Subject: Stopcock for acid and pure-water lines

Hello,

We run trace-analysis laboratories and wet benches. We need a small hand-turned two-way stopcock for lines carrying hydrofluoric, nitric, hydrochloric and sulphuric acid, caustic soda and deionised water. Our present valves contaminate samples or seize. We would take about 5,000 a year.

The lines are plain fluoropolymer tube, 6.35 mm outside and 3.97 mm inside, cut square. Staff must be able to connect and release it with gloved fingers, without tools. A connected tube must hold against a 30 N pull. There is nowhere to fix the valve, so it hangs on its tubes. Please keep it under 35 g, 80 mm long and 40 mm high, with the handle turning inside a 45 mm circle.

It must hold 3 bar at up to 60 °C, and rough vacuum down to 200 mbar absolute. It is also rinsed at 90 °C without pressure, and may then stand at -10 °C. We need at least 5 l/min of water at a pressure drop of 1 bar. Nothing may trap liquid when the valve is open. We can't accept metal or grease anywhere, inside or out.

A quarter turn should open or shut it, with no more than 0.6 N m. The state must be plain from across the bench, and the valve must stay where it is set. Handles get knocked and tugged: allow for 50 N sideways on one end, and a 50 N pull away from the valve.

We understand that your shop turns, mills, welds and moulds plastics, and that you buy in rubber parts, springs, extrusions, castings and sheet work.

Regards,
Laboratory supplies

**Design reasoning**

**What the liquids and the fingers demand**

The wetted pieces must be fully fluorinated plastic. With no metal and no grease there can be no steel spring, and the plug must slide dry. Vacuum means that the seal must work in both directions.

The loads are small but lasting:
- 3 bar on a 6.35 mm tube pushes it out with 0.3 × 31.7 = 9.5 N. The 30 N pull governs the grip.
- The handle sees 0.6 N m, a 50 N knock and a 50 N tug.
- Fluoropolymers creep, so every seal needs pressure in reserve.

**Decisions**

1. **A straight plug, pressed in tight.** A tapered plug could be retightened. At the contact pressure used here, a 1:20 slope on each side would push the plug out with about 2.6 × 345 × 0.05 = 45 N whenever it turns. A plastic spring or thread that held it down would creep and lose its force. O-rings would put rubber in hot nitric acid and add grooves that hold liquid. A plain cylinder carries its own squeeze and gets no end thrust from line pressure. The price is that a worn valve must be replaced.

2. **0.12 mm of interference.** The plug is 9.12 mm in a 9 mm bore. With moduli of 600 MPa for PFA and 500 MPa for PTFE, the thick-cylinder formula gives about 2.6 MPa. Tolerances let the interference fall to 0.094 mm, or 2.1 MPa, which is still seven times 3 bar. Torque is 0.1 × 2.6 × 345 mm² × 4.5 mm = 0.40 N m, or 0.45 N m at the tight limit. The same friction holds every setting, up to a push of about 0.40 / 0.019 = 21 N on the bar's end.

3. **A 3.2 mm flow hole in a 9 mm plug.** At 5 l/min the water runs at 10.4 m/s, a velocity head of 0.54 bar. The valve may therefore lose about 1.9 such heads within the 1 bar allowed. A short, straight bore should lose less. When shut, about 3.5 mm of plug wall lies between the hole's countersink and each port. A 4 mm hole would cut this to about 2.9 mm, and a 7 mm plug to about 2 mm. Unbroken bands 4 mm wide seal above and below. The hole's mouths are countersunk to 4.2 mm so that they don't shave the ports.

4. **A cross-bar parallel to the flow hole.** Along the tubes is open, across them is shut. Cutting the bar and plug from one piece of PTFE fails: 50 N at 11.6 mm from the head puts 26 MPa into a 6.09 mm bar, and PTFE yields at about 10 MPa. A separate PVDF bar takes it at about half its yield. It stays out of the flow. Its underside clears the nuts by more than 3.6 mm.

5. **A cross pin under the barrel.** The head's shoulder sets the height of the flow hole; something must stop the plug from being pulled out, as a lost plug would spray acid. A nut would need a soft PTFE thread, which turning the handle could loosen. A ring with an 8.4 mm lip, snapped over an 8.8 mm collar, would catch on only 5.4 mm²: 50 N would be 9 MPa, close to PTFE's yield. A forked clip could slip off sideways. Instead, a 5 mm pin goes through the plug's tail and reaches under the barrel on both sides. It bears on about 26 mm² of PTFE, which 50 N loads with 1.9 MPa. Bending puts 25 × 2.7 / 10.9 = 6.2 MPa into its waist, under half of PFA's yield. PVDF would be stronger, but a caustic weep would drip on it.

6. **The ferrule is part of the nut.** A separate ferrule wouldn't turn on the tube, but it is a small loose piece that gloved fingers can drop or reverse. Here the nut carries a lip with a 6.2 mm barb. Its tip tapers 17° included against a 30° seat, so the tip closes first and bites the tube. After 1.25 turns the nut's floor stops on the arm. There the 7.6 mm tip lies where the seat measures 6.75 mm.

7. **A plain nose on each arm.** The seat's wall is only 0.7 mm thick near the mouth. The last 3 mm of the arm has no thread to notch it, and a 9.7 mm bore in the nut backs the 9.5 mm nose against belling out.

**Making 5,000 a year**

- **Body, PFA, injection moulded.** PTFE doesn't flow as a melt, and cutting this cross shape from solid wastes most of the block. The mould parts through both axes and has four side cores. The passages widen from the plug outwards, which gives the cores draft. The barrel's wall is 3.5 mm. The plug bore is then reamed to H7 and the ports are deburred.
- **Plug, PTFE, turned.** The seal needs ±0.011 mm and a fine finish. Seal and shoulder belong in one chucking. All three cross holes are milled in one set-up, which keeps them parallel; the far countersink needs another.
- **Handle bar, PVDF, turned from rod.** A solid 6 mm moulding would risk sinks and voids. Two chuckings keep the overhang short.
- **Retaining pin, PFA, turned from rod.** It has a waist like the bar's, so that it stays in when the press fit creeps.
- **Nuts, PFA, injection moulded.** The threaded core unscrews while 36 ribs hold the nut in the shut mould. The same ribs serve the fingers.
- **Bought parts:** none, only resin and rod.

**Putting it together**

1. Deburr, wash, rinse and dry all pieces.
2. Press the bar through the head against a stop that centres it.
3. Press the dry plug down into the barrel until its shoulder seats; friction takes about 90 N.
4. Support the plug's tail and press the pin through it against a stop that centres it. Tug the handle to check it.
5. Turn the plug several times, measure the torque, and test with air both open and shut.
6. Run the nuts on loosely and bag the valve.

**Check against the brief**

The model below doesn't yet have the latch, neck, socket and flow-hole edges asked for here. It can't be released without them, nor before the valve's service life is known.

| Target | Verdict |
|---|---|
| Length under 80 mm | Met: 72 mm as the ferrules touch, 68.8 mm at the stops |
| Height under 40 mm | Met: 37 mm |
| Handle inside 45 mm | Met: 38 mm |
| Under 35 g | Met: about 28 g from the volumes |
| Tube 6.35 × 3.97 mm | The 6.5 mm socket, 9 mm deep, fits. The nut's 6.2 mm barb is 0.15 mm under the tube: if gloved fingers can't push the tube through, it must be opened |
| Fitted and released by gloved fingers | To be tested; 0.6 N m is estimated to give 0.6 to 1.1 turn, which may fall short of the one turn meant to seal; the ferrule must then be made thinner |
| Tube holds 30 N | To be tested; estimated at 50 N or more |
| 5 l/min at 1 bar | Expected from decision 3; to be tested |
| 3 bar at 60 °C; 200 mbar absolute | Not shown: 2.1 MPa is seven times 3 bar when new and at room temperature; what heat and creep leave of it must be worked out; leak test needed |
| 90 °C rinse, then -10 °C | To be tested |
| Quarter turn, state visible, stays set | Quarter turn and state met: 90° between open and shut, bar along the flow. Staying set is missed: friction holds the plug, but a knock of more than about 21 N across the bar's end turns it. From shut, that lets acid through: a finger-released latch must lock the head to the barrel in both settings against 50 × 0.019 = 0.95 N m, which a detent can't do within 0.6 N m. Its shape, and how gloved fingers free it, are to be worked out |
| 0.6 N m | 0.45 N m calculated at the tight limit with friction of 0.1; to be tested |
| 50 N knock | Missed at 60 °C; to be tested once the neck is thicker. The bar sees 26 MPa at the head's face, about half its yield. The plug's neck sees 50 × 8.5 / 74.5 = 5.7 MPa of bending and, at 0.6 N m, 4 MPa of shear: together 9 MPa, close to PTFE's yield of about 10 at room temperature and above it at 60 °C. The neck must be thickened, and the barrel and torque worked out anew. Along the bar, only the press fit and waist resist a push. The joints on the tubes need the same test |
| 50 N tug | Missed at one end of the bar: 50 × 19 / 74.5 = 12.8 MPa bends the neck beyond PTFE's yield, so the thicker neck must carry this too. In a central pull, 1.9 MPa under the pin and 6.2 MPa in it are well below yield, but its round ends bear on narrow lines and may dent the barrel. Only the press fit and waist keep the pin from sliding out lengthwise, so a push on its end and the tug must also be tried after hot rinses |
| Listed liquids, no metal or grease | Met: only PFA and PTFE are wetted. That samples stay clean and the plug doesn't seize after long standing isn't shown; both need a trial |
| No trapped liquid when open | Missed: the bore is straight, but its countersinks reach about 0.4 mm past the ports and can hold a drop; they must shrink to finely rounded edges that still don't shave. Liquid can also creep into the gap of about 0.1 mm round each tube, between its end and the ferrule. The socket must narrow towards its bottom until it grips the tube's end; by how much, whether gloved fingers can still push the tube home, and whether the grip outlasts hot rinses, has to be tested |

**Weak spots that remain**

- Creep eats the plug's squeeze, and the reserve is least in the cold after a hot rinse. A valve that weeps is replaced whole: by the formula of decision 2 the barrel gives about 0.09 of the 0.12 mm, and as it creeps too, a new plug would sit looser. Since the weep may be hydrofluoric acid, ageing tests with hot rinse and frost must set a service life, and the valve be changed before it ends.
- There is no stop on the handle: the valve opens again every 180°. The latch must catch at shut, so that nobody turns past it.
- The plug has 0.2 mm of end play, so a hard tug can lift the flow hole by that much.
- Strong caustic attacks PVDF, so splashes on the bar must be rinsed off. Whether the laboratories can ensure that is still to be asked; if not, the bar needs a plastic that withstands caustic.
- Grit or crystals would score the plug.

design.py (build123d, millimetres) builds the pieces and their assembly, and ends with product, the parts list, where each made piece names the folder of its shop programs. Its other words: bodies: what moves as one, the first standing still; joins: how the copies of a body hold; joints: a tree, each at 0 in the pose drawn; holds_by: the pair that keeps a setting, or hand, or load; stops: copies that meet at the end of a range; order: each copy with the way it comes from, and how far; show: about six seconds of the product at work; stands: false if it is held, hung or bolted down; comes_out: pulls right out; yearly: how many are made in a year; spec: the ratings, loads, sizes and flows of such a product; tolerances: datums, sizes and fits that matter, by piece.

FILE: design.py
"""Two-way PFA stopcock with compression ends for 1/4 inch tube."""
from math import radians, tan

from build123d import *


def slope(length, angle):
    return length * tan(radians(angle))


UPRIGHT = (Align.CENTER, Align.CENTER, Align.MIN)
DRAFT = 0.8
LEAD_ANGLE = 30
CHAMFER = 0.4
THREAD_D, PITCH = 11.11, 1.27  # 7/16-20 UNF
CREST_D, ROOT_D, CREST, FLANK_ANGLE = 11, 9.5, 0.2, 30  # its male form, class 2A, flat at crest and root
TUBE_D, TUBE_BORE = 6.35, 4  # 1/4 x 5/32 inch fluoropolymer tube
SOCKET_D = TUBE_D + 0.15
ORIFICE = 3.2
PLUG_TIGHT, BAR_TIGHT = 0.12, 0.09  # interference in the barrel and in the head

# Body
BARREL_D, BARREL_H = 16, 13
THREAD_X, OPEN_TURNS = 14.5, 6  # turns that show beside a loosened nut
WITNESS_D, WITNESS_H = 7, 0.1
BORE_D = 9
SOCKET_DEPTH = 9
SEAT_D, THROAT_D, SEAT_ANGLE = 8.1, 6.6, 15
NOSE_L = 3  # plain end of the arm, so that no thread notches the wall of the seat

# Plug and handle bar
HEAD_D, HEAD_H, HEAD_R = 14.8, 17, 2
TAIL_D, TAIL_H = 8.8, 7  # below the barrel, for the retaining pin
SHOULDER_R, COUNTERSINK_D = 0.3, 4.2
BAR_HOLE, BAR_L, DOME_H = 6, 38, 1.8
WAIST_D, WAIST_L, WAIST_RAMP = 5.8, 4, 0.5  # the softer head closes into the bar's waist and keys it both ways
BAR_Z = 15  # above the flow axis
OFF_OPEN = 16

# Retaining pin
PIN_HOLE, PIN_TIGHT, PIN_L = 5, 0.07, 15
PIN_WAIST_D, PIN_WAIST_L = 4.8, 2  # keys the pin in the tail, as the bar's waist does in the head
END_PLAY = 0.2  # between the pin and the barrel

# Nut
NUT_D, NUT_L, NUT_R = 15.6, 16.5, 1.8
RIBS, RIB_D, RIB_L = 36, 16.6, 14.6
RIB_ROOT, RIB_CREST = 1.25, 0.3
NUT_X = 19.5
NUT_DEPTH, ROOT_R, ENTRY_D = 13.5, 0.2, 6.7
BACKING_D, BACKING_L = 9.7, 2.6  # plain bore round the arm's nose, which keeps the seat from belling out
FERRULE_TIP_D, FERRULE_D, FERRULE_BORE = 7.6, 7.9, 6.45
BARB_D, BARB_L = 6.2, 1  # gripping edge in the ferrule's tip
SWAGE_TURNS = 1.25  # from the ferrule's first touch to the stop: one turn seals, the rest takes up creep

PLUG_D, BAR_D = BORE_D + PLUG_TIGHT, BAR_HOLE + BAR_TIGHT
DOME_R = (BAR_D**2 / 4 + DOME_H**2) / (2 * DOME_H)
PLUG_LEAD = (PLUG_D - TAIL_D) / 2 / slope(1, LEAD_ANGLE)
PIN_D = PIN_HOLE + PIN_TIGHT
PIN_Z = -BARREL_H / 2 - END_PLAY - PIN_D / 2  # from the flow axis
SEAL_END = CHAMFER - BARREL_H / 2
HEAD_TOP = BARREL_H / 2 + HEAD_H
AXIS_Z = TAIL_H + BARREL_H / 2
ARM_X = NUT_X + NUT_DEPTH - SWAGE_TURNS * PITCH
NOSE_X = ARM_X - NOSE_L
FERRULE_Z = ARM_X - NUT_X - (SEAT_D - FERRULE_TIP_D) / 2 / slope(1, SEAT_ANGLE)
BACKING_Z = NUT_DEPTH - BACKING_L
NUT_THREAD_L = BACKING_Z - (THREAD_D - BACKING_D) / 2
STEP_X = ARM_X - SOCKET_DEPTH
PLAIN_X = THREAD_X + OPEN_TURNS * PITCH


def port():
    """The hollow of one arm: flow passage, tube socket and conical seat, chamfered to clear the ferrule's root."""
    seat_depth = (SEAT_D - THROAT_D) / 2 / slope(1, SEAT_ANGLE)
    mouth = SEAT_D / 2 - slope(ROOT_R, SEAT_ANGLE)
    with BuildPart() as hollow:
        with BuildSketch():
            Polygon((0, 0), (ARM_X, 0), (ARM_X, mouth + ROOT_R), (ARM_X - ROOT_R, mouth), (ARM_X - seat_depth, THROAT_D / 2),
                    (STEP_X, SOCKET_D / 2), (STEP_X, TUBE_BORE / 2), (0, ORIFICE / 2), align=None)
        revolve(axis=Axis.X)
    return hollow.part


def threaded_arm():
    """One solid arm along z. The thread shows beside the nut, so its ridge is drawn."""
    foot = ROOT_D / 2 - 0.05
    half = CREST / 2 + slope(CREST_D / 2 - foot, FLANK_ANGLE)
    with BuildPart() as half_turn:
        with BuildSketch(Plane.XZ):
            Polygon((foot, -half), (CREST_D / 2, -CREST / 2), (CREST_D / 2, CREST / 2), (foot, half), align=None)
        with BuildLine():
            Helix(PITCH, PITCH / 2, foot)
        sweep(is_frenet=True)
    with BuildPart() as arm:
        Cylinder(ROOT_D / 2, ARM_X, rotation=(0, 0, 90), align=UPRIGHT)
        for i in range(2 * OPEN_TURNS + 1):
            add(Pos(Z=THREAD_X + (i + 1) * PITCH / 2) * Rot(Z=180 * i) * half_turn.part)
        split(bisect_by=Plane.XY.offset(PLAIN_X), keep=Keep.BOTTOM)
        # The same thread runs on to its chamfer behind the nose; inside the nut it is drawn plain
        with BuildSketch(Plane.YZ):
            Polygon((0, PLAIN_X), (THREAD_D / 2, PLAIN_X), (THREAD_D / 2, NOSE_X - (THREAD_D - ROOT_D) / 2),
                    (ROOT_D / 2, NOSE_X), (ROOT_D / 2, ARM_X), (0, ARM_X), align=None)
        revolve()
    return arm.part


def solid_body():
    """The body before it is hollowed."""
    arm = Rot(Y=90) * threaded_arm()
    with BuildPart() as body:
        # Barrel, with a faint round mould mark on its front
        with BuildSketch(Plane.XZ):
            Circle(WITNESS_D / 2)
        extrude(amount=BARREL_D)
        Cylinder(BARREL_D / 2 + WITNESS_H, BARREL_H, mode=Mode.INTERSECT)
        Cylinder(BARREL_D / 2, BARREL_H)
        # Arms
        with PolarLocations(0, 2):
            add(arm)
    return body.part


def make_body():
    """Origin where the flow axis crosses the plug's."""
    solid, hollow = solid_body(), port()
    with BuildPart() as body:
        add(solid)
        # Plug bore, with a lead-in at both ends
        Hole(BORE_D / 2)
        chamfer(body.edges(Select.LAST).filter_by(GeomType.CIRCLE), CHAMFER)
        with PolarLocations(0, 2):
            add(hollow, mode=Mode.SUBTRACT)
    return body.part


def make_plug():
    """Origin in the middle of the flow hole."""
    with BuildPart() as plug:
        # From below: tail, lead-in, sealing length, head
        with BuildSketch(Plane.XZ):
            Polygon((0, -AXIS_Z), (TAIL_D / 2 - CHAMFER, -AXIS_Z), (TAIL_D / 2, CHAMFER - AXIS_Z),
                    (TAIL_D / 2, SEAL_END - PLUG_LEAD), (PLUG_D / 2, SEAL_END), (PLUG_D / 2, BARREL_H / 2),
                    (HEAD_D / 2, BARREL_H / 2), (HEAD_D / 2, HEAD_TOP), (0, HEAD_TOP), align=None)
        revolve()
        fillet(plug.edges().sort_by(Axis.Z)[-1], HEAD_R)
        shoulder = plug.edges().filter_by_position(Axis.Z, BARREL_H / 2 - 0.1, BARREL_H / 2 + 0.1)
        fillet(shoulder.filter_by(GeomType.CIRCLE).sort_by(SortBy.RADIUS)[0], SHOULDER_R)
        # Flow hole and bar hole are parallel, so the bar shows the valve's state
        with BuildSketch(Plane.YZ):
            Circle(ORIFICE / 2)
            with Locations((0, BAR_Z)):
                Circle(BAR_HOLE / 2)
            with Locations((0, PIN_Z)):
                Circle(PIN_HOLE / 2)
        extrude(amount=HEAD_D, both=True, mode=Mode.SUBTRACT)
        # Both mouths of the flow hole are countersunk, so that they ride over the ports without shaving
        with PolarLocations(PLUG_D / 2, 2), Locations(Rot(Y=90)):
            CounterSinkHole(ORIFICE / 2, COUNTERSINK_D / 2, PLUG_D / 2, counter_sink_angle=90)
    return plug.part


def make_handle_bar():
    """Along x, origin in the middle."""
    end, waist, r = BAR_L / 2, WAIST_L / 2, BAR_D / 2
    with BuildPart() as bar:
        with BuildSketch():
            with BuildLine():
                RadiusArc((-end, 0), (DOME_H - end, r), DOME_R)
                Polyline((DOME_H - end, r), (-waist - WAIST_RAMP, r), (-waist, WAIST_D / 2),
                         (waist, WAIST_D / 2), (waist + WAIST_RAMP, r), (end - DOME_H, r))
                RadiusArc((end - DOME_H, r), (end, 0), DOME_R)
                Line((end, 0), (-end, 0))
            make_face()
        revolve(axis=Axis.X)
    return bar.part


def make_retaining_pin():
    """Along x, origin in the middle. Its ends reach under the barrel and keep the plug from being pulled out."""
    end, waist, r = PIN_L / 2, PIN_WAIST_L / 2, PIN_D / 2
    with BuildPart() as pin:
        with BuildSketch():
            Polygon((-end, 0), (end, 0), (end, r - CHAMFER), (end - CHAMFER, r), (waist + WAIST_RAMP, r), (waist, PIN_WAIST_D / 2),
                    (-waist, PIN_WAIST_D / 2), (-waist - WAIST_RAMP, r), (CHAMFER - end, r), (-end, r - CHAMFER), align=None)
        revolve(axis=Axis.X)
    return pin.part


def make_nut():
    """Along z, with the threaded mouth on z = 0."""
    with BuildPart() as nut:
        Cone(NUT_D / 2, NUT_D / 2 - slope(NUT_L, DRAFT), NUT_L, align=UPRIGHT)
        fillet(nut.edges().sort_by(Axis.Z)[-1], NUT_R)
        # Grip ribs
        foot = NUT_D / 2 - 0.05
        with BuildSketch():
            Polygon((foot, -RIB_ROOT / 2), (RIB_D / 2, -RIB_CREST / 2), (RIB_D / 2, RIB_CREST / 2), (foot, RIB_ROOT / 2), align=None)
        rib = extrude(amount=RIB_L, dir=(-slope(1, DRAFT), 0, 1), mode=Mode.PRIVATE)
        with PolarLocations(0, RIBS):
            add(rib)
        # Thread, backing bore, floor, barbed ferrule and tube hole. The ferrule tapers less than its seat, so its tip closes first
        with BuildSketch(Plane.XZ):
            Polygon((0, 0), (THREAD_D / 2 + CHAMFER, 0), (THREAD_D / 2, CHAMFER), (THREAD_D / 2, NUT_THREAD_L),
                    (BACKING_D / 2, BACKING_Z), (BACKING_D / 2 - slope(BACKING_L, DRAFT), NUT_DEPTH), (SEAT_D / 2, NUT_DEPTH),
                    (FERRULE_D / 2, FERRULE_Z + BARB_L), (FERRULE_TIP_D / 2, FERRULE_Z),
                    (BARB_D / 2, FERRULE_Z), (FERRULE_BORE / 2, FERRULE_Z + BARB_L),
                    (ENTRY_D / 2, NUT_L - CHAMFER), (ENTRY_D / 2 + CHAMFER, NUT_L), (0, NUT_L), align=None)
        revolve(mode=Mode.SUBTRACT)
        # Only the ferrule's root is rounded: the rest of the floor is the stop
        floor = nut.edges().filter_by(GeomType.CIRCLE).filter_by_position(Axis.Z, NUT_DEPTH - 0.1, NUT_DEPTH + 0.1)
        fillet(floor.sort_by(SortBy.RADIUS)[0], ROOT_R)
    return nut.part


if __name__ == "__main__":
    nut = make_nut()
    assembly = Compound(children=[
        Location((0, 0, AXIS_Z)) * make_body(),  # Body-1
        Location((0, 0, AXIS_Z), (0, 0, -OFF_OPEN)) * make_plug(),  # Plug-1
        Location((0, 0, AXIS_Z + BAR_Z), (0, 0, -OFF_OPEN)) * make_handle_bar(),  # Handle bar-1
        Location((0, 0, AXIS_Z + PIN_Z), (0, 0, -OFF_OPEN)) * make_retaining_pin(),  # Retaining pin-1
        Location((-NUT_X, 0, AXIS_Z), (0, -90, 0)) * nut,  # Nut-1
        Location((NUT_X, 0, AXIS_Z), (0, 90, 0)) * nut,  # Nut-2
    ])

ARM_THREADS = [{"male": True, "d": THREAD_D, "pitch": PITCH, "from": [s * NOSE_X, 0, 0], "to": [s * THREAD_X, 0, 0]} for s in (-1, 1)]
NUT_THREADS = [{"male": False, "d": THREAD_D, "pitch": PITCH, "from": [0, 0, 0], "to": [0, 0, NUT_THREAD_L]}]
ENDS = [("left nut", "Nut-1", -1), ("right nut", "Nut-2", 1)]
OPEN, SHUT = OFF_OPEN, OFF_OPEN - 90
HOME = -360 * SWAGE_TURNS
RATED_BAR = 3.45
NATURAL_PFA = "#d5e4ee frosted clear plastic"  # milky translucent

product = {
    "name": "PFA two-way stopcock valve",
    "yearly": 5000,
    "pieces": {
        "Body": {"folder": "body", "material": "PFA", "finish": NATURAL_PFA, "threads": ARM_THREADS},
        "Plug": {"folder": "plug", "material": "PTFE", "finish": "white plastic"},
        "Handle bar": {"folder": "handle_bar", "material": "PVDF", "finish": "white plastic"},
        "Retaining pin": {"folder": "retaining_pin", "material": "PFA", "finish": NATURAL_PFA},
        "Nut": {"folder": "nut", "material": "PFA", "finish": NATURAL_PFA, "threads": NUT_THREADS},
    },
    "bodies": {"body": ["Body-1"], "plug": ["Plug-1", "Handle bar-1", "Retaining pin-1"],
               **{name: [copy] for name, copy, s in ENDS}},
    "joins": [["Handle bar-1", "Plug-1", "press"], ["Retaining pin-1", "Plug-1", "press"]],
    "joints": [
        {"name": "valve", "type": "hinge", "on": "body", "moves": "plug", "at": [0, 0, AXIS_Z], "axis": [0, 0, 1],
         "holds_by": ["Plug-1", "Body-1"]},
        # At 0 the ferrule touches its seat; below 0 the seat swages it onto the tube
        *[{"name": name, "type": "screw", "on": "body", "moves": name, "at": [s * NUT_X, 0, AXIS_Z], "axis": [s, 0, 0],
           "pitch": PITCH, "range": [HOME, round(360 * (ARM_X - NUT_X) / PITCH)], "comes_out": True} for name, copy, s in ENDS],
    ],
    # The nut's floor meets the arm's nose before the ferrule runs out of seat
    "stops": [{"joint": name, "at": HOME, "between": [copy, "Body-1"]} for name, copy, s in ENDS],
    "order": [
        {"put": ["Body-1"]},
        {"group": "plug", "steps": [
            {"put": ["Plug-1"]},
            {"put": ["Handle bar-1"], "from": list(Vector(1, 0, 0).rotate(Axis.Z, -OFF_OPEN)), "travel": 30}]},
        {"put": ["@plug"], "from": [0, 0, 1], "travel": 25},
        {"put": ["Retaining pin-1"], "from": list(Vector(1, 0, 0).rotate(Axis.Z, -OFF_OPEN)), "travel": 20},
        *[{"put": [copy], "from": [s, 0, 0], "travel": 15} for name, copy, s in ENDS],  # screwed on
    ],
    "show": [
        {"move": {"left nut": 720, "right nut": 720}, "seconds": 1},
        {"move": {"left nut": 0, "right nut": 0}, "seconds": 1},
        {"move": {"valve": OPEN}, "seconds": 0.5},
        {"move": {"valve": SHUT}, "seconds": 1.2},
        {"move": {"valve": OPEN - 180}, "seconds": 1.2},
        {"move": {"valve": 0}, "seconds": 1.5},
    ],
    "stands": False,
    "tolerances": {
        "Body": {"datums": [[0, BORE_D / 2 + 2, BARREL_H / 2], [0, BORE_D / 2, 0]],
                 "features": [{"at": [0, BORE_D / 2, 0], "size": "H7", "ra": 0.8}]},
        "Plug": {"datums": [[0, BORE_D / 2 + 2, BARREL_H / 2], [0, PLUG_D / 2, 0]],
                 "features": [{"at": [0, PLUG_D / 2, 0], "size": "js8", "ra": 0.4}, {"at": [0, BAR_HOLE / 2, BAR_Z], "size": "H7"},
                              {"at": [0, PIN_HOLE / 2, PIN_Z], "size": "H8"}]},
        "Handle bar": {"features": [{"at": [s * WAIST_L, BAR_D / 2, 0], "size": "js8"} for s in (-1, 1)]},
        "Retaining pin": {"features": [{"at": [s * PIN_WAIST_L, PIN_D / 2, 0], "size": "js9"} for s in (-1, 1)]},
    },
    "spec": {
        "size": [2 * (NUT_X + NUT_L), RIB_D, AXIS_Z + HEAD_TOP],
        "bar": RATED_BAR, "vacuum": ["Body-1"], "mbar": 100, "range_c": [-18, 121], "celsius": [-18, 93],
        "wetted": ["Body-1", "Plug-1", "Nut-1", "Nut-2"],
        "meets": ["HF", "HNO3", "HCl", "H2SO4", "NaOH", "deionised water"],
        "mates": [[copy, "compression socket for 1/4 inch tube", [s * (NUT_X + NUT_L), 0, AXIS_Z], [s, 0, 0]] for name, copy, s in ENDS],
        "flows": [{"of": "acid", "bar": RATED_BAR, "in": [-STEP_X - 2, 0, AXIS_Z], "out": [STEP_X + 2, 0, AXIS_Z],
                   "open": {"valve": OPEN}, "shut": {"valve": SHUT}, "bore": ORIFICE}],
        "loads": [{"in": "Body-1", "bar": RATED_BAR}, {"joint": "valve", "newton_metres": 0.68}],
    },
}
